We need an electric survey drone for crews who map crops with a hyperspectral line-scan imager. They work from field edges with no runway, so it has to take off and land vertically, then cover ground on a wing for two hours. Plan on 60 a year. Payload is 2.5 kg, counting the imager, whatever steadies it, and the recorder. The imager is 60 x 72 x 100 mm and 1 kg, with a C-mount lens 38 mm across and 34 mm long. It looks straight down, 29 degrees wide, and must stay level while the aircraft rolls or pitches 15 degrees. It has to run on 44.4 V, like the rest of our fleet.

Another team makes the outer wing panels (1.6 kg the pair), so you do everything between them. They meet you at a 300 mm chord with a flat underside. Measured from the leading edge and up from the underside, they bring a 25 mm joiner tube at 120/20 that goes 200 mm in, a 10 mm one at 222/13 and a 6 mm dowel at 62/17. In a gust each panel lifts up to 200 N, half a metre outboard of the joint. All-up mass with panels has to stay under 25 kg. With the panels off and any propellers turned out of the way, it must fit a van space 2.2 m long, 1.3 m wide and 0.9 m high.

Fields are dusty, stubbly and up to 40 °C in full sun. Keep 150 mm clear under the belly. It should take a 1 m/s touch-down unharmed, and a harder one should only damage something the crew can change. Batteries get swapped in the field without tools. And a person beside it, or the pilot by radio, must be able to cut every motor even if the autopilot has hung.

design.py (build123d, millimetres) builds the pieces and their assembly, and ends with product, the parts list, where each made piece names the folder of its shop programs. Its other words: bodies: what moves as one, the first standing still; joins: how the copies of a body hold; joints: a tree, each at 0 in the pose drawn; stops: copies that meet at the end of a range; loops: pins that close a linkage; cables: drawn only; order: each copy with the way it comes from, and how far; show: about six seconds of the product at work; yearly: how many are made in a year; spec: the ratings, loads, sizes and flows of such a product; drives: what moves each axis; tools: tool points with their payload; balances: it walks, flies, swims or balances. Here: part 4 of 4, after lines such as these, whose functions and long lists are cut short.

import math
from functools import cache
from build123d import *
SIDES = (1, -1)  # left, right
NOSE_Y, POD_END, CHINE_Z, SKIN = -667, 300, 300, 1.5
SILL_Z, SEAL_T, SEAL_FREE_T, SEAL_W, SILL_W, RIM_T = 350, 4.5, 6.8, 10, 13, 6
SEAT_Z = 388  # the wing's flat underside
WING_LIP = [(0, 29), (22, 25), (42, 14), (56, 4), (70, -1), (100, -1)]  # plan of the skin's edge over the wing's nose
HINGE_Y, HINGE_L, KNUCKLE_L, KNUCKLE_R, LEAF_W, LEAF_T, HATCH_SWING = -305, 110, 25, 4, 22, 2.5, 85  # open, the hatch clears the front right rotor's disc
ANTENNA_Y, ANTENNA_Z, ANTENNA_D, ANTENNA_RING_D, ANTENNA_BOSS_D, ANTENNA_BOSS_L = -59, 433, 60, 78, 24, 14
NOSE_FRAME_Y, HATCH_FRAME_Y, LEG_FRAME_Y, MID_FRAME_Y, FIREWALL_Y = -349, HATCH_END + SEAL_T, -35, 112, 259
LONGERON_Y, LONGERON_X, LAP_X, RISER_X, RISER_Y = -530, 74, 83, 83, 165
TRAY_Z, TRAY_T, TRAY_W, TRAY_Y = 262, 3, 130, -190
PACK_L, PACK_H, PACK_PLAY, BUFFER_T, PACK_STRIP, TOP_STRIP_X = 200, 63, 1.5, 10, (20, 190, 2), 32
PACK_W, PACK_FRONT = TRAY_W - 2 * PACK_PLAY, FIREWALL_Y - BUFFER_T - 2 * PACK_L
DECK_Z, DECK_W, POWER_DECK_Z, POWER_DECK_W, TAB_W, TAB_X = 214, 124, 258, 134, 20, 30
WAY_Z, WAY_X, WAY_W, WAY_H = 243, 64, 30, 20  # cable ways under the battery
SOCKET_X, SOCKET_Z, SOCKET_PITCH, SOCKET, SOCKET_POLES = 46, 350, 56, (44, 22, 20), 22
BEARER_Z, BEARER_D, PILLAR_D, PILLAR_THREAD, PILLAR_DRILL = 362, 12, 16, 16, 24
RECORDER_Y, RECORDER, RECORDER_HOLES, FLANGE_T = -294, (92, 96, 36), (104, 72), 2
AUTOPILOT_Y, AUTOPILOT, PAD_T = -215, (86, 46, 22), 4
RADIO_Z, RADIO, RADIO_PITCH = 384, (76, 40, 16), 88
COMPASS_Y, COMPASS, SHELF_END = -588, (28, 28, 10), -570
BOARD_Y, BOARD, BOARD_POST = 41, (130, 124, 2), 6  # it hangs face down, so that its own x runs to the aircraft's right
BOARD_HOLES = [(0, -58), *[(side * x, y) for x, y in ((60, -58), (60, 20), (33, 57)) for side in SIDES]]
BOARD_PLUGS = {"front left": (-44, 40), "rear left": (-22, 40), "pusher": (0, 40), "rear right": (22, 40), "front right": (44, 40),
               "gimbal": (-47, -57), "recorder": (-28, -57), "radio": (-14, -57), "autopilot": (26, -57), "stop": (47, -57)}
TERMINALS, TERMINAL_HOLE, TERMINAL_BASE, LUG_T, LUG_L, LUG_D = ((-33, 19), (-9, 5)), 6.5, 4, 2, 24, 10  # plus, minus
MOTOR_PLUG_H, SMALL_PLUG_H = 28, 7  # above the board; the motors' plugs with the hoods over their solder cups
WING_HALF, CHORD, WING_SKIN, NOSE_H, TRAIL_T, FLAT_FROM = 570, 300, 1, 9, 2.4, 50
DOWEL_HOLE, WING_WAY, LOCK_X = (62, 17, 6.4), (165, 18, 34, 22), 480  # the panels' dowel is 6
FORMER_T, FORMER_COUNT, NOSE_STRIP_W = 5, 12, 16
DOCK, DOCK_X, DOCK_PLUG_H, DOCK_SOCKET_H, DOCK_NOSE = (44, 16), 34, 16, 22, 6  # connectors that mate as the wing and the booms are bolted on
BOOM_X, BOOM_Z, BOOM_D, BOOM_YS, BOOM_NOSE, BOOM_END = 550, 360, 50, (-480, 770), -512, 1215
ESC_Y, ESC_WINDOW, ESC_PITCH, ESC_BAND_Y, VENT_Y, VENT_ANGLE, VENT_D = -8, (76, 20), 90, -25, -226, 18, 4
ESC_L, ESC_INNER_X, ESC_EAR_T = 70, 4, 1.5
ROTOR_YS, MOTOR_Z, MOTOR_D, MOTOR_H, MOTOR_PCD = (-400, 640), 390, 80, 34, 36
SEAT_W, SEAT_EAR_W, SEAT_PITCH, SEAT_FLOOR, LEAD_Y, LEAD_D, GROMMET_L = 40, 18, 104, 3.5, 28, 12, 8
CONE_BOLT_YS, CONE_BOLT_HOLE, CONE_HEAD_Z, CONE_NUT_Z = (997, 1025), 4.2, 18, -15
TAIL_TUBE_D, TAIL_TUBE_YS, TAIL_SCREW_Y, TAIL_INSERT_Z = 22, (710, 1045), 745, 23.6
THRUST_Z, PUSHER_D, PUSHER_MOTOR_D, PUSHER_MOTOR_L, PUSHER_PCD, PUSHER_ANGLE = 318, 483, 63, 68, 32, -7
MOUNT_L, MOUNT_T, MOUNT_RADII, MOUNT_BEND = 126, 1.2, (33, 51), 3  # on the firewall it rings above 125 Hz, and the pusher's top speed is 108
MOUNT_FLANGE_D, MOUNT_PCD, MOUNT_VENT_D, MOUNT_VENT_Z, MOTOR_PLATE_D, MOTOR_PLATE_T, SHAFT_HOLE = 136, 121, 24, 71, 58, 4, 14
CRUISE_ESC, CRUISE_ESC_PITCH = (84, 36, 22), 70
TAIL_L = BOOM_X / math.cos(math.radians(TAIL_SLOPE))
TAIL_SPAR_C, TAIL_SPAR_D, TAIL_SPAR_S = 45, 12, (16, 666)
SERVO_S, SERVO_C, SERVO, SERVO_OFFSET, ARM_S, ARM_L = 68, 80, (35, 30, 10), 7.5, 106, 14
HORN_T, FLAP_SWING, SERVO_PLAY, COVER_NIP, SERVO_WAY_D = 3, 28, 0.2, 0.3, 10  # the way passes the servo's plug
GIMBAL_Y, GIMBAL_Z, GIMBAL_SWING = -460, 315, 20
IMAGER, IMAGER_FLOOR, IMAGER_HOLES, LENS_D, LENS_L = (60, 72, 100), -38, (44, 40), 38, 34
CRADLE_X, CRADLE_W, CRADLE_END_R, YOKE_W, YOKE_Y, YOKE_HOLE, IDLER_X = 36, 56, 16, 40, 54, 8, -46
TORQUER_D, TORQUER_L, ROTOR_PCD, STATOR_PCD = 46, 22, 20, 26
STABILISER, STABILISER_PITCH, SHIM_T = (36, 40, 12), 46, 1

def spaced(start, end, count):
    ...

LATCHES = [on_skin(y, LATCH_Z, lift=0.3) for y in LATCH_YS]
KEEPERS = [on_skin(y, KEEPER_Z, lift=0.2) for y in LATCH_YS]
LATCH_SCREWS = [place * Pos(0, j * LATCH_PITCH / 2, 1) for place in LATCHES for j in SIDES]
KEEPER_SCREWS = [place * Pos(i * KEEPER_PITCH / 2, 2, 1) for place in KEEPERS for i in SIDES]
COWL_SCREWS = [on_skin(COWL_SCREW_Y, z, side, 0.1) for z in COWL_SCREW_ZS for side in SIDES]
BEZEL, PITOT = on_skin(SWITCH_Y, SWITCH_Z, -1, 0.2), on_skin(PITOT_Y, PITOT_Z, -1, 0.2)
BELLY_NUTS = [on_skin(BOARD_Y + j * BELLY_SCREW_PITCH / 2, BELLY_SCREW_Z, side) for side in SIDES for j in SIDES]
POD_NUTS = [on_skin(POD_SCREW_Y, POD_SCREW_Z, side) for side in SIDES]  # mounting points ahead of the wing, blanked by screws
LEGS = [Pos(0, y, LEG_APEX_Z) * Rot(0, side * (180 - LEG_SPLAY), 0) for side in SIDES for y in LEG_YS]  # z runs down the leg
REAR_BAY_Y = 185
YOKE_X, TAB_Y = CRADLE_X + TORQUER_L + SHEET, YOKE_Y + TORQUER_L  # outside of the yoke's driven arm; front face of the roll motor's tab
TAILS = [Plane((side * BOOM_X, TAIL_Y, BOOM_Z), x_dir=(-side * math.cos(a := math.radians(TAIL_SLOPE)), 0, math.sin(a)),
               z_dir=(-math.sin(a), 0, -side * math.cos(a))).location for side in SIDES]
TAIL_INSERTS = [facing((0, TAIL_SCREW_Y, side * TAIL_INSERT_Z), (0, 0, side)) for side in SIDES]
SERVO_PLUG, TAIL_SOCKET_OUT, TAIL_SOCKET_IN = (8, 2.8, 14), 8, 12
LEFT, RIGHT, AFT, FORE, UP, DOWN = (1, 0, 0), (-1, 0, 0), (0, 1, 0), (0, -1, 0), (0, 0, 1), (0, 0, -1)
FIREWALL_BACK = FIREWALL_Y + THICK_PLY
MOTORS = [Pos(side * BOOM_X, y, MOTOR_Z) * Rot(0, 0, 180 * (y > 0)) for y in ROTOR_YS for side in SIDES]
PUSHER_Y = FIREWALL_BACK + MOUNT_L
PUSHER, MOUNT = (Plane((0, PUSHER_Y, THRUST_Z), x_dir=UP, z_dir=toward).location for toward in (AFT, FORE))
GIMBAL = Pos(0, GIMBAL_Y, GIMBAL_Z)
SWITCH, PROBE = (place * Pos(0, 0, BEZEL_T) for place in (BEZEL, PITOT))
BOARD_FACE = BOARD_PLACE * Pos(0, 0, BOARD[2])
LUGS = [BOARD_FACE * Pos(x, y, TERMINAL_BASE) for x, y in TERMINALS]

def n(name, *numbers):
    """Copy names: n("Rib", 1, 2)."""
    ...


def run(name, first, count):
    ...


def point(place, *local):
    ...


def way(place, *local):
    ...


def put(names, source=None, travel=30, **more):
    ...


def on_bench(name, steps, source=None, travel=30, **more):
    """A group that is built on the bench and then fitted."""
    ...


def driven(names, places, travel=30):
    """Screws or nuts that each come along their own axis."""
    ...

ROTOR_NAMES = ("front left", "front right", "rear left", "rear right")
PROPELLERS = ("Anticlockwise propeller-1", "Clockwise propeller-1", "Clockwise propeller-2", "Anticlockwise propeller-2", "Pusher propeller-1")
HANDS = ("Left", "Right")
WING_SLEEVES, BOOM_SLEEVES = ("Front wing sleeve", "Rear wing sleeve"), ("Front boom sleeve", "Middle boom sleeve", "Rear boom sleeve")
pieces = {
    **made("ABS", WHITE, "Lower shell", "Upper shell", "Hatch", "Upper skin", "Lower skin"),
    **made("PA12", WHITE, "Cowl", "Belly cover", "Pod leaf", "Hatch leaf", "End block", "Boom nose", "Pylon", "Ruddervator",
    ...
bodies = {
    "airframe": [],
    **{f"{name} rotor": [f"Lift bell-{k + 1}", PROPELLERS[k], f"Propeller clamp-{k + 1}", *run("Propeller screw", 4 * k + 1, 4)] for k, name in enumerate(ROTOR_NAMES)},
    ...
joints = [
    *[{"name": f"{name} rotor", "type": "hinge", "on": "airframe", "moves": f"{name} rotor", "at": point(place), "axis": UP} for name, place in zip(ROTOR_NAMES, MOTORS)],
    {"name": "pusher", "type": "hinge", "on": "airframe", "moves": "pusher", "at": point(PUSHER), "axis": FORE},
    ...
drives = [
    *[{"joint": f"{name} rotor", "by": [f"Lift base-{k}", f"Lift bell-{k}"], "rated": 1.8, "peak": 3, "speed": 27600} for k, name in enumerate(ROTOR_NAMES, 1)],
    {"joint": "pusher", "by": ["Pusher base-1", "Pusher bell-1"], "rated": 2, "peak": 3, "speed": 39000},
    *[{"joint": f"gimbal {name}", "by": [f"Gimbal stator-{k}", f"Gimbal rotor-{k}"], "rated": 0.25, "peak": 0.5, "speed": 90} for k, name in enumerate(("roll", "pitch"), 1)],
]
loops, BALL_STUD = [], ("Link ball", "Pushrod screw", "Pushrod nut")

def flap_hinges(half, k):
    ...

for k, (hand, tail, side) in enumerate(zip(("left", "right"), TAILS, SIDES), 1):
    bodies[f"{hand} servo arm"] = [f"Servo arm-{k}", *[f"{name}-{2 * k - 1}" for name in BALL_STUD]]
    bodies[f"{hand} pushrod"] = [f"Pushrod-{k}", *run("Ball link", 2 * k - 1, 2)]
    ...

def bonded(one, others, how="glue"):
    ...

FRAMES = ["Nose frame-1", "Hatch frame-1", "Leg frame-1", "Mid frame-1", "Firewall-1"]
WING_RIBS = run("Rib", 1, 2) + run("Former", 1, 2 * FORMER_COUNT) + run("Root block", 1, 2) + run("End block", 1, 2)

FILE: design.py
joins = [
    *bonded("Lower shell-1", FRAMES + ["Upper shell-1", "Aperture ring-1", "Switch bezel-2", "Gimbal deck-1", *run("Skin nut", 1, 4)]),  # and the longerons, by a fillet of thickened epoxy
    *bonded("Upper shell-1", FRAMES + ["Antenna ring-1", "Switch bezel-1", "Pod leaf-1", "Sill frame-1", "Wing seat-1", *run("Longeron", 1, 2), *run("Skin nut", 5, 2)]),
    *bonded("Sill frame-1", ["Hatch seal-1", "Hatch frame-1", "Compass-1"]), *bonded("Pod leaf-1", run("Hatch pin", 1, 2)), *bonded("Hatch-1", ["Hatch rim-1", "Hatch leaf-1"]),
    *bonded("Longeron-1", FRAMES), *bonded("Longeron-2", FRAMES),
    *bonded("Avionics deck-1", FRAMES[:2] + ["Autopilot pad-1", *run("Avionics nut", 1, 4)]), ["Autopilot pad-1", "Autopilot-1", "glue"],  # the pad is double-sided tape
    *bonded("Hatch frame-1", run("Avionics nut", 5, 2)), *bonded("Power deck-1", FRAMES[2:4] + run("Board nut", 1, len(BOARD_HOLES))),
    *bonded("Battery tray-1", FRAMES[1:] + ["Tray nut-1"]), ["Firewall-1", "Battery buffer-1", "glue"],
    *bonded("Gimbal deck-1", FRAMES[:1] + run("Damper nut", 1, 4)), *bonded("Power board-1", run("Terminal stud", 1, 2) + run("Motor socket", 1, 5), "solder"),
    *[[f"Motor socket-{k}", f"Motor plug-{k}", "press"] for k in range(1, 6)], ["Roll yoke-1", "Yoke bush-1", "press"],
    *bonded("Leg frame-1", ["Leg block-1", *run("Frame nut", 1, 2)]), *bonded("Firewall-1", ["Leg block-2", *run("Frame nut", 3, 6)]),
    *bonded("Battery-1", ["Pull strap-1", *run("Pack strip", 1, 4)]), *bonded("Battery-2", run("Pack strip", 5, 4)),
    *bonded("Wing seat-1", FRAMES[2:] + run("Hard point", 1, 4) + run("Dock plug", 1, 2)),
    ["Idler housing-1", "Idler outer ring-1", "press"], ["Cradle-1", "Pivot nut-1", "press"],
    ["Pivot screw-1", "Idler inner ring-1", "press"],  # a close slip fit, so that the idler floats along the shoulder
    *[join for k in range(1, 5) for join in (bonded(f"Shin-{k}", [f"Leg coupler-{k}", f"Skid tee-{k}"])
                                            + bonded(f"Skid-{(k + 1) // 2}", [f"Skid tee-{k}"]) + bonded(f"Skid-{(k + 1) // 2}", [f"Ferrule-{k}"], "press"))],
    *[join for part in ("Main spar-1", "Rear spar-1", "Upper skin-1", "Lower skin-1") for join in bonded(part, WING_RIBS)], ["Upper skin-1", "Lower skin-1", "glue"],
    *[[f"Motor seat-{k}", f"Grommet-{k}", "press"] for k in range(1, 5)],
    # the inserts are knurled and set hot
    *bonded("Right apex-1", run("Apex insert", 1, 2), "press"), *bonded("Left tail cone-1", run("Tail insert", 1, 2), "press"), *bonded("Right tail cone-1", run("Tail insert", 3, 2), "press"),
]
for k, hand in enumerate(HANDS, 1):
    joins += [*bonded(f"Bearer-{k}", FRAMES[2:] + n("Hard point", k, k + 2)), *bonded(f"Nose strip-{k}", ["Upper skin-1", "Lower skin-1"]),
              *bonded(f"Dock socket-{k}", [f"Rib-{k}", "Lower skin-1"]), [f"End block-{k}", f"Dock socket-{k + 2}", "glue"],
              *bonded(f"Root block-{k}", [f"{name}-{k}" for name in WING_SLEEVES]), *bonded(f"End block-{k}", [f"{name}-{k}" for name in ("Aileron socket", *BOOM_SLEEVES)]),
              *bonded(f"Boom tube-{k}", [f"Boom nose-{k}", f"Boom doubler-{k}", f"Pylon-{k}"]), *bonded(f"Pylon-{k}", [f"Dock plug-{k + 2}", *run("Pylon cord", 2 * k - 1, 2)]),
              *bonded(f"Boom tube-{k}", run("Boom rivet nut", 3 * k - 2, 3) + run("Seat rivet nut", 2 * k - 1, 2) + run("Seat rivet nut", 2 * k + 3, 2) + run("Controller nut", 4 * k - 3, 4), "crimp"),
              *bonded(f"Tail socket-{k}", [f"Tail tube-{k}", f"Tail plug-{k}"], "press"),
              *bonded(f"Tail spar-{k}", [f"{hand} tail cone-1", f"{hand} tail panel-1", f"{hand} apex-1"]), [f"{hand} tail cone-1", f"Tail tube-{k}", "glue"],
              *bonded(f"{hand} tail panel-1", [f"{hand} tail cone-1", f"{hand} apex-1", *flap_hinges("Fixed", k)]), *bonded(f"Ruddervator-{k}", [f"Horn-{k}", *flap_hinges("Moving", k)])]


def leg_block_steps(k, side):
    """Bolts block k to the side of its frame that faces that way."""
    out, back = (0, side, 0), (0, -side, 0)
    return [put(run("Frame nut", 2 * k - 1, 2), back), put([f"Leg block-{k}"], out), put(run("Block bolt", 2 * k - 1, 2), out, 40)]


gimbal_steps = [
    put(["Gimbal base-1"]),
    *on_bench("roll drive", [put(["Gimbal stator-1", "Gimbal rotor-1"]), put(["Roll yoke-1"], FORE), put([*run("Rotor screw", 1, 4), "Yoke bush-1"], FORE, 12),
                          *on_bench("idler", [put(["Idler housing-1"]), put(["Idler outer ring-1", "Idler inner ring-1"], LEFT)], RIGHT), put(run("Housing screw", 1, 4), LEFT, 12),
                          *on_bench("cradle", [put(["Cradle-1"]), put(["Pivot nut-1"], LEFT, 10), put(["Gimbal stator-2", "Gimbal rotor-2"], LEFT), put(run("Rotor screw", 5, 4), RIGHT, 12),
                                            put(["Imager-1"], UP, 80), put(run("Imager screw", 1, 4), DOWN), put(["Lens-1"], DOWN)], FORE, 80),
                          put(run("Pitch stator screw", 1, 4), LEFT), put(["Pivot washer-1"], FORE), put(["Pivot screw-1"], RIGHT)], FORE, 200),
    put(run("Roll stator screw", 1, 4), AFT), put(["Stabiliser-1"], FORE), put(run("Stabiliser screw", 1, 2), FORE)]
chassis_steps = [
    put(["Firewall-1"]), *leg_block_steps(2, 1), put(["Cruise controller-1"], AFT), put(run("Cruise controller screw", 1, 2), FORE),
    put(run("Frame nut", 5, 4), FORE), put(["Battery buffer-1"], FORE),
    put(["Battery tray-1"], FORE), put(["Mid frame-1"], FORE, 320),
    *on_bench("power deck", [put(["Power deck-1"]), put(run("Board nut", 1, len(BOARD_HOLES)), UP)], FORE, 320),
    *on_bench("leg frame", [put(["Leg frame-1"]), *leg_block_steps(1, -1)], FORE, 180),
    *on_bench("panel", [put(["Hatch frame-1"]), put(run("Battery socket", 1, 2), FORE), put(run("Socket screw", 1, 4), FORE), put(run("Socket nut", 1, 4) + run("Avionics nut", 5, 2), AFT)], FORE, 120),
    put(["Tray nut-1"], DOWN),
    *on_bench("avionics deck", [put(["Avionics deck-1"]), put(run("Avionics nut", 1, 4), DOWN)], FORE, 100),
    put(["Nose frame-1"], FORE), *on_bench("gimbal deck", [put(["Gimbal deck-1"]), put(run("Damper nut", 1, 4), DOWN)], FORE),
    *on_bench("wing seat", [put(["Wing seat-1"]), put(run("Hard point", 1, 4) + run("Dock plug", 1, 2), DOWN)], path=[[0, 7, 0], [0, 0, 60]]),
    put(run("Bearer", 1, 2), AFT, 310), put(["Longeron-1"], LEFT, 60), put(["Longeron-2"], RIGHT, 60)]
upper_shell_steps = [
    put(["Upper shell-1"]), put(["Sill frame-1"], DOWN, 80), put(["Hatch seal-1"], UP, 120), put(["Antenna ring-1"], UP), put(["Antenna-1"], UP), put(["Antenna nut-1"], DOWN),
    *driven(run("Skin nut", 5, 2), [place * Rot(180, 0, 0) for place in POD_NUTS], 8), *driven(run("Pod screw", 1, 2), POD_NUTS),
    put(["Pod leaf-1"], RIGHT), *[put([f"Latch base-{k}", f"Latch lever-{k}"], way(place, 0, 0, 1)) for k, place in enumerate(LATCHES, 1)],
    *driven(run("Latch screw", 1, 4), LATCH_SCREWS, 8), *driven(run("Latch nut", 1, 4), [place * Rot(180, 0, 0) for place in LATCH_SCREWS], 8)]
hatch_steps = [
    put(["Hatch-1"]), put(["Hatch leaf-1"], RIGHT), *driven(run("Latch keeper", 1, 2), KEEPERS),
    *driven(run("Latch screw", 5, 4), KEEPER_SCREWS), *driven(run("Latch nut", 5, 4), [place * Rot(180, 0, 0) for place in KEEPER_SCREWS], 8), put(["Hatch rim-1"], DOWN)]
wing_steps = [
    put(["Main spar-1"]), put(run("Rib", 1, 2), LEFT, 610), put(["Root block-1"], LEFT, 530), put(["Root block-2"], RIGHT, 530), put(["Rear spar-1"], LEFT, 660),
    *[step for k, source in ((1, LEFT), (2, RIGHT)) for step in (put(run("Former", FORMER_COUNT * (k - 1) + 1, FORMER_COUNT), source, 480), put([f"End block-{k}"], source, 50), put([f"Aileron socket-{k}"], source))],
    put(run("Nose strip", 1, 2), FORE), put(run("Dock socket", 1, 4), DOWN),
    put([name for sleeve in WING_SLEEVES + BOOM_SLEEVES for name in run(sleeve, 1, 2)], UP, 50), put(["Lower skin-1"], DOWN), put(["Upper skin-1"], UP, 60)]


def pack_steps(k):
    return [put([f"Battery-{k}"]), *[put([name], source) for name, source in zip(run("Pack strip", 4 * k - 3, 4), (UP, LEFT, UP, RIGHT))]]


def skid_steps(k):
    legs = (2 * k - 1, 2 * k)
    up = way(LEGS[legs[0] - 1], 0, 0, -1)
    return [put([f"Skid-{k}"]), put([f"Skid tee-{legs[0]}"], FORE, 240), put([f"Skid tee-{legs[1]}"], AFT, 150), put([f"Ferrule-{legs[0]}"], FORE), put([f"Ferrule-{legs[1]}"], AFT),
            put(n("Shin", *legs), up), put(n("Leg coupler", *legs), up, 40)]


def boom_steps(k):
    steps = [put([f"Boom tube-{k}"]), put([f"Boom doubler-{k}"], FORE, 550), put(run("Boom rivet nut", 3 * k - 2, 3) + run("Seat rivet nut", 2 * k - 1, 2) + run("Seat rivet nut", 2 * k + 3, 2), UP),
             put([f"Pylon-{k}"], UP), put([f"Dock plug-{k + 2}", *run("Pylon cord", 2 * k - 1, 2)], UP), put([f"Boom nose-{k}"], FORE)]
    for m in (k, k + 2):
        motor = [f"Lift base-{m}", f"Lift windings-{m}", *run("Lift bearing", 2 * m - 1, 2), f"Lift bell-{m}"]
        steps += [*on_bench(f"lift motor {m}", [put([f"Motor seat-{m}"]), put([f"Grommet-{m}"], UP), put(motor, UP), put(run("Motor screw", 4 * m - 3, 4), DOWN)], UP), put(run("Seat screw", 2 * m - 1, 2), UP)]
    for m, out in ((2 * k - 1, LEFT), (2 * k, RIGHT)):
        steps += [put(run("Controller nut", 2 * m - 1, 2), out), put([f"Lift controller-{m}"], out), put(run("Controller screw", 2 * m - 1, 2), out)]
    return steps


def tail_steps(k):
    hand, tail, side = HANDS[k - 1], TAILS[k - 1], SIDES[k - 1]
    up, down, under = way(tail, 1, 0, 0), way(tail, -1, 0, 0), way(tail, 0, 0, side)
    hinges = [name for half in ("Fixed", "Moving") for name in flap_hinges(half, k)]
    links = [put([f"Pushrod-{k}"]), *[put([f"Ball link-{m}", f"Link ball-{m}"], source, 15) for m, source in ((2 * k - 1, FORE), (2 * k, AFT))]]
    panel = [put([f"{hand} tail panel-1"]), *on_bench(f"{hand} ruddervator", [put([f"Ruddervator-{k}"]), put([f"Horn-{k}"], under), put(hinges, FORE)], AFT, 80),
             put([f"Servo-{k}", f"Servo arm-{k}"], under), *on_bench(f"{hand} pushrod", links, up, 15),
             put(run("Pushrod screw", 2 * k - 1, 2), up, 15), put(run("Pushrod nut", 2 * k - 1, 2), down, 10), put([f"{hand} servo cover-1"], under), put(run("Cover screw", 4 * k - 3, 4), under)]
    return [put([f"{hand} tail cone-1"]), *driven(run("Tail insert", 2 * k - 1, 2), TAIL_INSERTS),
            put([f"Tail tube-{k}"], FORE, 350), put(run("Cone bolt", 2 * k - 1, 2), UP, 50), put(run("Cone nut", 2 * k - 1, 2), DOWN), put([f"Tail spar-{k}"], up, 40),
            *on_bench(f"{hand} servo lead", [put([f"Tail socket-{k}"]), put([f"Tail plug-{k}"], AFT)], FORE),
            *on_bench(f"{hand} panel", panel, up, 640), put([f"{hand} apex-1"], up, 40), *([put(run("Apex insert", 1, 2), UP)] if side < 0 else [])]


order = [
    put(["Lower shell-1"]), put(["Aperture ring-1"], DOWN), *driven(run("Skin nut", 1, 4), [place * Rot(180, 0, 0) for place in BELLY_NUTS], 8),
    *on_bench("chassis", chassis_steps, UP, 200), *on_bench("upper shell", upper_shell_steps, UP, 200),
    *[step for k, name, place in ((1, "Arming switch", BEZEL), (2, "Airspeed probe", PITOT))
      for step in on_bench(name.lower(), [put([f"Switch bezel-{k}"]), *driven([f"{name}-1", f"Switch nut-{k}"], [place, place * Rot(180, 0, 0)])], way(place, 0, 0, 1))],
    *driven(run("Leg stub", 1, 4), LEGS, 90), put(n("Stub screw", 2, 4), AFT, 40),
    # through the service opening
    put(n("Stub screw", 1, 3), path=[[0, 25, 0], [0, 0, -80]]),
    put(run("Board spacer", 1, len(BOARD_HOLES)), DOWN, 80), *on_bench("power board", [put(["Power board-1"]), put(run("Terminal stud", 1, 2) + run("Motor socket", 1, 5), DOWN)], DOWN, 80),
    put(run("Board screw", 1, len(BOARD_HOLES)), DOWN, 80), put(run("Ring lug", 1, 2), DOWN, 80), put(run("Terminal nut", 1, 2) + run("Motor plug", 1, 5), DOWN, 80),
    put(["Belly cover-1"], DOWN, 50), *driven(run("Belly screw", 1, 4), BELLY_NUTS),
    *[step for k in (1, 2) for step in on_bench(f"skid {k}", skid_steps(k), way(LEGS[2 * k - 1], 0, 0, 1), 40)],
    put(run("Coupler bolt", 1, 4), FORE, 40), put(run("Coupler nut", 1, 4), AFT),
    *on_bench("pusher motor", [put(["Pusher base-1", "Pusher windings-1", *run("Pusher bearing", 1, 2), "Pusher bell-1"]), put(["Motor mount-1"], FORE),
                               put(["Motor plate-1"], FORE, MOUNT_L), put(run("Pusher screw", 1, 4), FORE, MOUNT_L)], AFT),
    put(run("Mount screw", 1, 4), AFT, 80),
    put(["Cowl-1"], AFT, 220), *driven(run("Cowl screw", 1, 4), COWL_SCREWS),
    *on_bench("wing", wing_steps, turn={"at": [0, WING_LIP[0][1], SEAT_Z + 29], "axis": LEFT, "angle": 3.5}, path=[[0, 45, 2], [0, 0, 100]]),  # nose first, under the pod's lip
    put(run("Front wing bolt", 1, 2) + run("Rear wing bolt", 1, 2), UP, 60),
    *[step for k in (1, 2) for step in on_bench(f"boom {k}", boom_steps(k), DOWN, 80)],
    put([name for bolt in ("Front", "Middle", "Rear") for name in run(f"{bolt} boom bolt", 1, 2)], UP, 60),
    *[step for k in (2, 1) for step in on_bench(f"tail half {k}", tail_steps(k), AFT, 220)],
    *driven(run("Tail screw", 1, 4), TAIL_INSERTS * 2), put(run("Apex screw", 1, 2), UP),
    # through the hatch opening
    put(["Compass-1"], UP), put(run("Damper", 1, 4), UP, 120),
    *on_bench("gimbal", gimbal_steps, path=[[0, 0, 50], [0, 40, 0], [0, 0, 120]]), put(run("Damper screw", 1, 4), UP, 120),
    put(["Recorder-1", "Autopilot pad-1"], UP, 220), put(run("Avionics screw", 1, 4), UP), put(["Autopilot-1"], UP, 220),
    put(["Radio-1"], path=[[0, -20, 0], [0, 0, 80]]), put(run("Avionics screw", 5, 2), FORE),
    *[step for k, slide in ((1, 390), (2, 190)) for step in on_bench(f"pack {k}", pack_steps(k), path=[[0, -slide, 0], [0, 0, 220]])],
    put(["Pull strap-1"], in_place="threaded"), put(["Battery stop-1"], UP, 200), put(["Thumb screw-1"], UP, 200),
    *on_bench("hatch", hatch_steps, UP, 120, aside={name: [12, 0, 4] for name in run("Latch lever", 1, 2)}), put(["Hatch pin-1"], AFT, 60), put(["Hatch pin-2"], FORE, 60),
    put(list(PROPELLERS[:4]), UP), put(run("Propeller clamp", 1, 4), UP), put(run("Propeller screw", 1, 16), UP),
    put([PROPELLERS[4]], AFT), put(["Propeller clamp-5"], AFT), put(run("Propeller screw", 17, 4), AFT),
]

# Rails. None of the wiring shows from outside
#   44.4 V, 224 A peak, 60 A in hover: two 6S packs (300 A fuses) in series through the 250 A anti-spark sockets, which are also the main switch, and 25 mm2 wires
#       that run side by side to the power board's studs. The board measures voltage and current for the autopilot.
#       Four lift controllers (43 A peak each) and the cruise controller (52 A) each have a 60 A fuse, a keyed XT60 plug, two 12 AWG wires, and three to their motor.
#   24 V, 3 A: power board to the two gimbal motors (1 A peak each), and to nothing else; it has the board's only four-way plug.
#   12 V, 3 A: power board to the recorder (which feeds the imager; 1.7 A), the radio (0.4 A) and the stop button's lamp (0.02 A).
#   8 V, 3 A: power board to the autopilot's servo rail and second supply input, and on to both ruddervator servos and both aileron sockets.
#   5 V, 2 A: power board to the autopilot, and on to the antenna, the compass, the airspeed probe and the stabiliser (1 A in all).
#   The autopilot sends pulses to the five controllers and the servos, and talks to the radio, the recorder and, by CAN, to the sensors and the stabiliser,
#       whose own inertial unit steers the gimbal drivers (which read their encoders) and places each scan line.
#   The stop button, or the radio's kill output, opens a bank of transistors on the board in the return of all five controllers, whatever the autopilot does.
#       Released, the bank closes over about a second, so that the controllers' capacitors charge at about an ampere at most.
#   The wing and the booms plug in as they are bolted on, and each tail half at its tube's mouth.

BATTERY_WIRE, MOTOR_WIRE, PHASE_LEAD, SIGNAL_LOOM, SERVO_WIRE = 9, 4.5, 9.7, 5, 1.4


def lead(d, colour, *corners):
    """A cable in straight runs, bent to three diameters or more at each corner: (x, y, z) on the airframe, or (body, x, y, z)."""
    named = [p if isinstance(p[0], str) else ("airframe", *p) for p in corners]
    spots = [Vector(*p[1:]) for p in named]
    runs = [(b - a).normalized() for a, b in zip(spots, spots[1:])]
    through = [(named[0][0], spots[0], runs[0])]
    for (body, *_), spot, a, b in zip(named[1:], spots[1:], runs, runs[1:]):
        turn = a.get_angle(b)
        if turn > 0.1:
            axis, slant = Axis((0, 0, 0), a.cross(b)), math.tan(math.radians(turn / 2))
            radius = d * max(3, 1 / slant)
            outward = a.cross(axis.direction) * radius
            centre = spot - a * radius * slant - outward
            through += [(body, centre + outward.rotate(axis, angle), a.rotate(axis, angle)) for angle in spaced(0, turn, math.ceil(turn / 31) + 1)]
    through.append((named[-1][0], spots[-1], runs[-1]))
    return {"d": d, "finish": f"{colour} rubber", "through": [[body, [round(v, 2) for v in at], [round(v, 3) for v in heading]] for body, at, heading in through]}


def cores(d, colours, apart, *corners):
    """Wires side by side; at the start they lie apart along that axis."""
    spots = [Vector(*p) for p in corners]
    runs, aside = [(b - a).normalized() for a, b in zip(spots, spots[1:])], Vector(apart) * (d + 0.2)
    shifts = [aside]
    for a, b in zip(runs, runs[1:]):
        lean = aside.dot(b) / (1 + a.dot(b))
        shifts.append(aside - a * lean)
        aside -= (a + b) * lean
    return [lead(d, colour, *[tuple(p + shift * ((len(colours) - 1) / 2 - k)) for p, shift in zip(spots, shifts + [aside])]) for k, colour in enumerate(colours)]


def pair(*route):
    """A controller's plus and minus."""
    return cores(MOTOR_WIRE, ("red", "black"), *route)


def servo_lead(*route):
    return cores(SERVO_WIRE, ("white", "red", "black"), *route)


def sided(side, points):
    return [(side * x, y, z) for x, y, z in points]


def from_plug(name, height, drop):
    """Straight down out of a mated plug on the power board."""
    return [point(BOARD_FACE, *BOARD_PLUGS[name], z) for z in (height, height + drop)]


def in_way(y, lane):
    """A point in line with the frames' left cable ways; lane: (across, up) from their middle."""
    return WAY_X + lane[0], y, WAY_Z + lane[1]


def from_board(name, side, lane, end, y=BOARD_Y - 35):
    """From a small plug, round and forward along a cable way."""
    return [*from_plug(name, SMALL_PLUG_H, 17), *sided(side, [(WAY_X + lane[0], y, WAY_Z - 18), in_way(LEG_FRAME_Y + 14, lane), in_way(end, lane)])]


def from_autopilot(y, lane, end, rise=0):
    """Out of its left face, y from its middle, and along a cable way."""
    start = AUTOPILOT[0] / 2, AUTOPILOT_Y + y, AUTOPILOT_Z + rise
    return [start, (WAY_X + lane[0], *start[1:]), in_way(start[1] + math.copysign(35, end - AUTOPILOT_Y), lane), in_way(end, lane)]


def beside_battery(y):
    """Behind the hatch frame, up through the left longeron."""
    return [(RISER_X + 3, y, TRAY_Z + 10), (RISER_X + 3, y, CHINE_Z + 20), (RISER_X - 9, y, BEARER_Z)]


def into_radio(y, x):
    return [*beside_battery(y), (x + 26, y, RADIO_Z), (x, y, RADIO_Z), (x, HATCH_FRAME_Y, RADIO_Z)]


def up_to_wing(lane, z=WAY_Z + 5):
    """From behind the mid frame, up beside the battery and over it into the wing seat's plug."""
    y = RISER_Y + lane
    return [(RISER_X, y, z), (RISER_X, y, PACK_TOP + 15), (DOCK_X, y, PACK_TOP + 15), (DOCK_X, y, SEAT_Z - DOCK_PLUG_H)]


def along_wing(lane, rise=0):
    return [(x, RISER_Y + lane, SEAT_Z + WING_WAY[1] + rise) for x in (DOCK_X + DOCK[1] / 2, BOOM_X - DOCK[1] / 2)]


def into_boom(lane, z, x=0):
    return [(BOOM_X + x, RISER_Y + lane, SEAT_Z - DOCK_PLUG_H), (BOOM_X + x, RISER_Y + lane, BOOM_Z + z)]


def up_to_motor(rotor_y, out):
    hole = rotor_y + out * LEAD_Y
    return [(BOOM_X, hole + out * 70, BOOM_Z - 16), (BOOM_X, hole, BOOM_Z - 16), (BOOM_X, hole, MOTOR_Z + 9)]


def up_to_gimbal(lane):
    """Under the gimbal deck, and up through its well to the roll motor."""
    y = GIMBAL_Y + TAB_Y - 4
    return [in_way(NOSE_FRAME_Y - 8, lane), (44, y, WAY_Z), (44, y, GIMBAL_Z), (TORQUER_D / 2, y, GIMBAL_Z)]


def into_mount(x, z):
    """Through the firewall and the motor mount's left vent to the cruise controller."""
    return [in_way(FIREWALL_Y - 40, (0, 0)), in_way(VENT_AT, (0, 0)), (WAY_X + 2, VENT_AT, z), (x, VENT_AT, z), (x, ESC_BACK, z)]


AUTOPILOT_Z, ESC_FRONT, ESC_REAR = DECK_Z + PAD_T + 12, ESC_Y - ESC_L / 2, ESC_Y + ESC_L / 2
VENT_AT, ESC_BACK = PUSHER_Y - MOUNT_VENT_Z, FIREWALL_BACK + CRUISE_ESC[2]
PACK_TOP, SOCKET_BACK, IMAGER_TOP = TRAY_Z + PACK_H, HATCH_FRAME_Y + SOCKET[2], GIMBAL_Z + IMAGER_FLOOR + IMAGER[2]
OUTER_POLE, INNER_POLE = (SOCKET_X + side * SOCKET_POLES / 2 for side in SIDES)
PLUS_END, MINUS_END = (point(place, -LUG_L, 0, LUG_D / 2) for place in LUGS)
LOOP_Y = PACK_FRONT - 30

cables = [
    # packs, series link, and on to the board
    *[lead(BATTERY_WIRE, colour, (x, PACK_FRONT, CHINE_Z - 10), (x, LOOP_Y, CHINE_Z - 10), (pole, LOOP_Y, SOCKET_Z), (pole, HATCH_FRAME_Y + 11, SOCKET_Z))
      for colour, x, pole in (("black", OUTER_POLE, OUTER_POLE), ("red", SOCKET_X - 2, INNER_POLE))],
    *[lead(BATTERY_WIRE, colour, (x, REAR_BAY_Y, PACK_TOP), (x, REAR_BAY_Y - 35, PACK_TOP + 10), (x, PACK_FRONT + 5, PACK_TOP + 10), (x + 20, PACK_FRONT - 35, PACK_TOP),
           (x + 20, PACK_FRONT - 78 - x, PACK_TOP), (-pole, PACK_FRONT - 78 - x, SOCKET_Z), (-pole, HATCH_FRAME_Y + 11, SOCKET_Z))
      for colour, x, pole in (("black", -5, INNER_POLE), ("red", 5, OUTER_POLE))],
    lead(BATTERY_WIRE, "red", *[(side * INNER_POLE, SOCKET_BACK + y, SOCKET_Z) for side, y in ((1, 0), (1, 28), (-1, 28), (-1, 0))]),
    lead(BATTERY_WIRE, "black", (OUTER_POLE, SOCKET_BACK, SOCKET_Z), (OUTER_POLE, SOCKET_BACK + 12, SOCKET_Z), (40, LEG_FRAME_Y - 10, SOCKET_Z - 4), (40, LEG_FRAME_Y + 30, SOCKET_Z - 4),
         (RISER_X + 2, MINUS_END[1], SOCKET_Z - 6), (RISER_X + 2, *MINUS_END[1:]), MINUS_END),
    lead(BATTERY_WIRE, "red", (-OUTER_POLE, SOCKET_BACK, SOCKET_Z), (-OUTER_POLE, SOCKET_BACK + 38, SOCKET_Z), (29, SOCKET_BACK + 38, SOCKET_Z - 2), (29, LEG_FRAME_Y + 35, SOCKET_Z - 4),
         (RISER_X + 2, PLUS_END[1], SOCKET_Z - 6), (RISER_X + 2, *PLUS_END[1:]), PLUS_END),
    # pusher
    *pair(LEFT, *from_plug("pusher", MOTOR_PLUG_H, 18), (0, MID_FRAME_Y + 30, WAY_Z - 32), *into_mount(22, THRUST_Z)),
    lead(PHASE_LEAD, "black", (-12, ESC_BACK, THRUST_Z), (-12, VENT_AT, THRUST_Z), (-74, VENT_AT, THRUST_Z), (-66, PUSHER_Y + 4, THRUST_Z), (-PUSHER_MOTOR_D / 2, PUSHER_Y + 4, THRUST_Z)),
    lead(2.5, "white", *from_autopilot(8, (10, 8), RISER_Y + 25), in_way(FIREWALL_Y - 20, (9, 5)),
         in_way(VENT_AT, (9, 5)), (WAY_X + 9, VENT_AT, THRUST_Z + 8), (22, VENT_AT, THRUST_Z + 8), (22, ESC_BACK, THRUST_Z + 8)),
    # avionics
    lead(3, "red", *from_board("recorder", 1, (-10, -5), RECORDER_Y + 60), (WAY_X, RECORDER_Y + 10, WAY_Z - 13), (RECORDER[0] / 2, RECORDER_Y + 10, WAY_Z - 13)),
    lead(3, "red", *from_board("radio", 1, (10, -5), -72, BOARD_Y - 28), *into_radio(-72, 6)),
    lead(4, "red", *from_board("autopilot", -1, (-9, -5), AUTOPILOT_Y + 55), (-WAY_X, AUTOPILOT_Y + 18, AUTOPILOT_Z - 6), (-AUTOPILOT[0] / 2, AUTOPILOT_Y + 18, AUTOPILOT_Z - 6)),
    lead(2.5, "white", *from_autopilot(18, (11, -5), -86, -6), *into_radio(-86, 18)),
    lead(2.5, "white", (AUTOPILOT[0] / 2, AUTOPILOT_Y - 18, AUTOPILOT_Z + 6), (WAY_X - 6, AUTOPILOT_Y - 18, AUTOPILOT_Z + 6), (WAY_X - 6, RECORDER_Y + 34, AUTOPILOT_Z),
         (RECORDER[0] / 2, RECORDER_Y + 34, AUTOPILOT_Z)),
    lead(3, "black", *sided(-1, [(RECORDER[0] / 2, RECORDER_Y + 20, WAY_Z), in_way(RECORDER_Y + 20, (-7, 0)), in_way(AUTOPILOT_Y, (-7, 6)), in_way(-80, (-7, 6)), *into_radio(-80, 14)])),
    lead(3, "black", *sided(-1, from_autopilot(10, (10, -5), -62, -6) + beside_battery(-62)), (-45, ANTENNA_Y, RADIO_Z + 6), (0, ANTENNA_Y, RADIO_Z + 6), (0, ANTENNA_Y, ANTENNA_Z - ANTENNA_BOSS_L - 8)),
    lead(3, "black", *from_autopilot(-8, (9, 0), NOSE_FRAME_Y - 52), (LONGERON_X + 5, NOSE_FRAME_Y - 60, CHINE_Z - 12), (LONGERON_X + 3, LONGERON_Y + 25, CHINE_Z - 12),
         (50, SHELF_END + 18, CHINE_Z), (0, SHELF_END + 14, SILL_Z + 5), (0, COMPASS_Y + COMPASS[1] / 2, SILL_Z + 5)),
    lead(3, "black", point(PROBE, 0, 0, -26), point(PROBE, 0, 0, -42), (-WAY_X - 4, AUTOPILOT_Y - 8, TRAY_Z), (-WAY_X - 4, AUTOPILOT_Y - 8, AUTOPILOT_Z), (-AUTOPILOT[0] / 2, AUTOPILOT_Y - 8, AUTOPILOT_Z)),
    lead(3, "red", *from_plug("stop", SMALL_PLUG_H, 15), (-RISER_X + 5, BOARD_Y - 20, WAY_Z - 8), (-RISER_X - 2, BOARD_Y + 22, CHINE_Z - 20), (-RISER_X - 2, BOARD_Y + 22, PACK_TOP + 11),
         (-50, BOARD_Y + 22, PACK_TOP + 11), point(SWITCH, 0, 0, -42), point(SWITCH, 0, 0, -26)),
    # gimbal: power and commands to the roll driver, and on through its hollow shaft to the pitch driver; the leads of imager and stabiliser hang in loops
    *cores(1.8, ("red", "black"), LEFT, *from_plug("gimbal", SMALL_PLUG_H, 12), (44, BOARD_Y - 20, WAY_Z - 14), in_way(BOARD_Y - 20, (-2, -1)), *up_to_gimbal((-2, -1))),
    lead(2.5, "white", *sided(-1, from_autopilot(-18, (0, 0), NOSE_FRAME_Y - 8)[:-1] + up_to_gimbal((0, 0)))),
    lead(3, "black", (0, GIMBAL_Y + TAB_Y - 2, GIMBAL_Z), *[("roll frame", x, GIMBAL_Y + y, GIMBAL_Z) for x, y in ((0, YOKE_Y - 9), (YOKE_X - 6, YOKE_Y - 7), (YOKE_X - 6, TORQUER_D / 2))]),
    lead(3.5, "black", (20, RECORDER_Y - 40, DECK_Z + RECORDER[2]), (20, RECORDER_Y - 40, CHINE_Z + 40), ("roll frame", 4, GIMBAL_Y + 70, IMAGER_TOP + 32),
         ("imager", 0, GIMBAL_Y + 14, IMAGER_TOP + 24), ("imager", 0, GIMBAL_Y + 14, IMAGER_TOP)),
    lead(2.5, "white", (-20, AUTOPILOT_Y - 10, DECK_Z + PAD_T + AUTOPILOT[2]), (-20, AUTOPILOT_Y - 10, TRAY_Z + 10), (-20, RECORDER_Y - 40, CHINE_Z - 20), (-20, RECORDER_Y - 40, CHINE_Z + 40),
         ("roll frame", -12, GIMBAL_Y + 70, IMAGER_TOP + 32), ("imager", -10, GIMBAL_Y + 5, IMAGER_TOP + 8), ("imager", -10, GIMBAL_Y - IMAGER[1] / 2 - 7, IMAGER_TOP + 6),
         ("imager", -10, GIMBAL_Y - IMAGER[1] / 2 - 7, GIMBAL_Z + STABILISER[1] / 2)),
]

for side, hand, tail in zip(SIDES, ("left", "right"), TAILS):
    cables += [
        lead(SIGNAL_LOOM, "white", *sided(side, from_autopilot(0, (5, 6), RISER_Y) + up_to_wing(0, CHINE_Z - 15))),
        lead(SIGNAL_LOOM, "white", *sided(side, along_wing(0, -3))),
        lead(3, "white", *sided(side, [along_wing(0, 2)[0], along_wing(0, 8)[1], (WING_HALF - 7, RISER_Y, SEAT_Z + WING_WAY[1] + 8)])),
        # the tail's lead has slack to come out of the boom's end
        *servo_lead(AFT, *sided(side, into_boom(2, -2, 6) + [(BOOM_X + 12, ROTOR_YS[1] - 90, BOOM_Z - 6), (BOOM_X + 12, TAIL_TUBE_YS[0] - 15, BOOM_Z - 12),
                                                            (BOOM_X - 10, TAIL_TUBE_YS[0] - 15, BOOM_Z - 14), (BOOM_X - 10, ROTOR_YS[1] - 10, BOOM_Z - 14),
                                                            (BOOM_X, ROTOR_YS[1] - 10, BOOM_Z + 3), (BOOM_X, TAIL_TUBE_YS[0] - TAIL_SOCKET_OUT, BOOM_Z)])),
        *servo_lead(LEFT, *sided(side, [(BOOM_X, TAIL_TUBE_YS[0] + TAIL_SOCKET_IN + SERVO_PLUG[2] / 2, BOOM_Z), (BOOM_X - 6, CONE_BOLT_YS[0] - 40, BOOM_Z), (BOOM_X - 6, TAIL_TUBE_YS[1], BOOM_Z)]),
                    *[point(tail, s, SERVO_C - SERVO_OFFSET, 0) for s in (0, SERVO_S)])]
    for end, out, rotor_y in (("front", 1, ROTOR_YS[0]), ("rear", -1, ROTOR_YS[1])):
        lane, wall = -13 * out, BOOM_X + out * 10
        low = [(26 + 7 * out, MID_FRAME_Y + 6, WAY_Z - 34), (48 + 6 * out, RISER_Y + lane, WAY_Z - 28)]
        cables += [
            *pair(LEFT, *sided(side, from_plug(f"{end} left", MOTOR_PLUG_H, 19) + low + up_to_wing(lane))),
            *pair(UP, *sided(side, along_wing(-9 * out))),
            *pair(LEFT, *sided(side, into_boom(lane, -10 + 4 * out) + [(wall, ESC_REAR + 50, BOOM_Z - 6), (wall, ESC_REAR, BOOM_Z - 6)])),
            lead(2, "white", *sided(side, into_boom(-3, 5, 5 * out) + [(BOOM_X + 5 * out, ESC_REAR, BOOM_Z + 7)])),
            lead(PHASE_LEAD, "black", *sided(side, [(wall, ESC_FRONT if out > 0 else ESC_REAR, BOOM_Z + 3), (wall, ESC_Y - out * 80, BOOM_Z + 3), (wall + 3 * out, ESC_Y - out * 220, BOOM_Z),
                                                   *up_to_motor(rotor_y, out)]))]


def spin(turns):
    return {f"{name} rotor": 360 * turns * hand for name, hand in zip(ROTOR_NAMES, (1, -1, -1, 1))}


product = {
    "name": "VTOL fixed-wing hyperspectral survey drone",
    "yearly": 60,
    "balances": True,
    "pieces": pieces, "bodies": bodies, "joins": joins, "joints": joints, "loops": loops, "drives": drives, "cables": cables, "order": order,
    "stops": [{"joint": "hatch", "at": HATCH_SWING, "between": ["Hatch leaf-1", "Pod leaf-1"]}],
    "tools": [{"on": "Gimbal base-1", "at": point(GIMBAL), "payload_kg": 2.5}],
    "show": [{"move": {"front latch": 90, "rear latch": 90}, "seconds": 0.4}, {"move": {"hatch": HATCH_SWING}, "seconds": 0.7},
             {"move": {"gimbal roll": GIMBAL_SWING, "gimbal pitch": -GIMBAL_SWING, "left servo": FLAP_SWING, "right servo": -FLAP_SWING}, "seconds": 0.5},
             {"move": {"gimbal roll": -GIMBAL_SWING, "gimbal pitch": GIMBAL_SWING, "left servo": -FLAP_SWING, "right servo": FLAP_SWING}, "seconds": 0.6},
             {"move": {"hatch": 0, "gimbal roll": 0, "gimbal pitch": 0, "left servo": 0, "right servo": 0}, "seconds": 0.7},
             {"move": {"front latch": 0, "rear latch": 0}, "seconds": 0.3},
             {"move": spin(3), "seconds": 1.3, "steady": True},
             {"move": {**spin(5), "pusher": 720, "left servo": 15, "right servo": 15}, "seconds": 1, "steady": True},
             {"move": {"pusher": 1800, "left servo": 0, "right servo": 0, "gimbal pitch": 10}, "seconds": 1, "steady": True}],
    "spec": {"grams": 18400, "volts": 44.4,
             "loads": [{"on": "Lift base-1", "newtons": 90, "way": UP, "at": point(MOTORS[0])}, {"on": "Pusher base-1", "newtons": 70, "way": FORE, "at": point(PUSHER)},
                       {"on": "Left tail panel-1", "newtons": 75, "way": way(TAILS[0], 0, 0, 1), "at": point(TAILS[0], TAIL_L / 2, TAIL_SPAR_C, 0)}]},
}
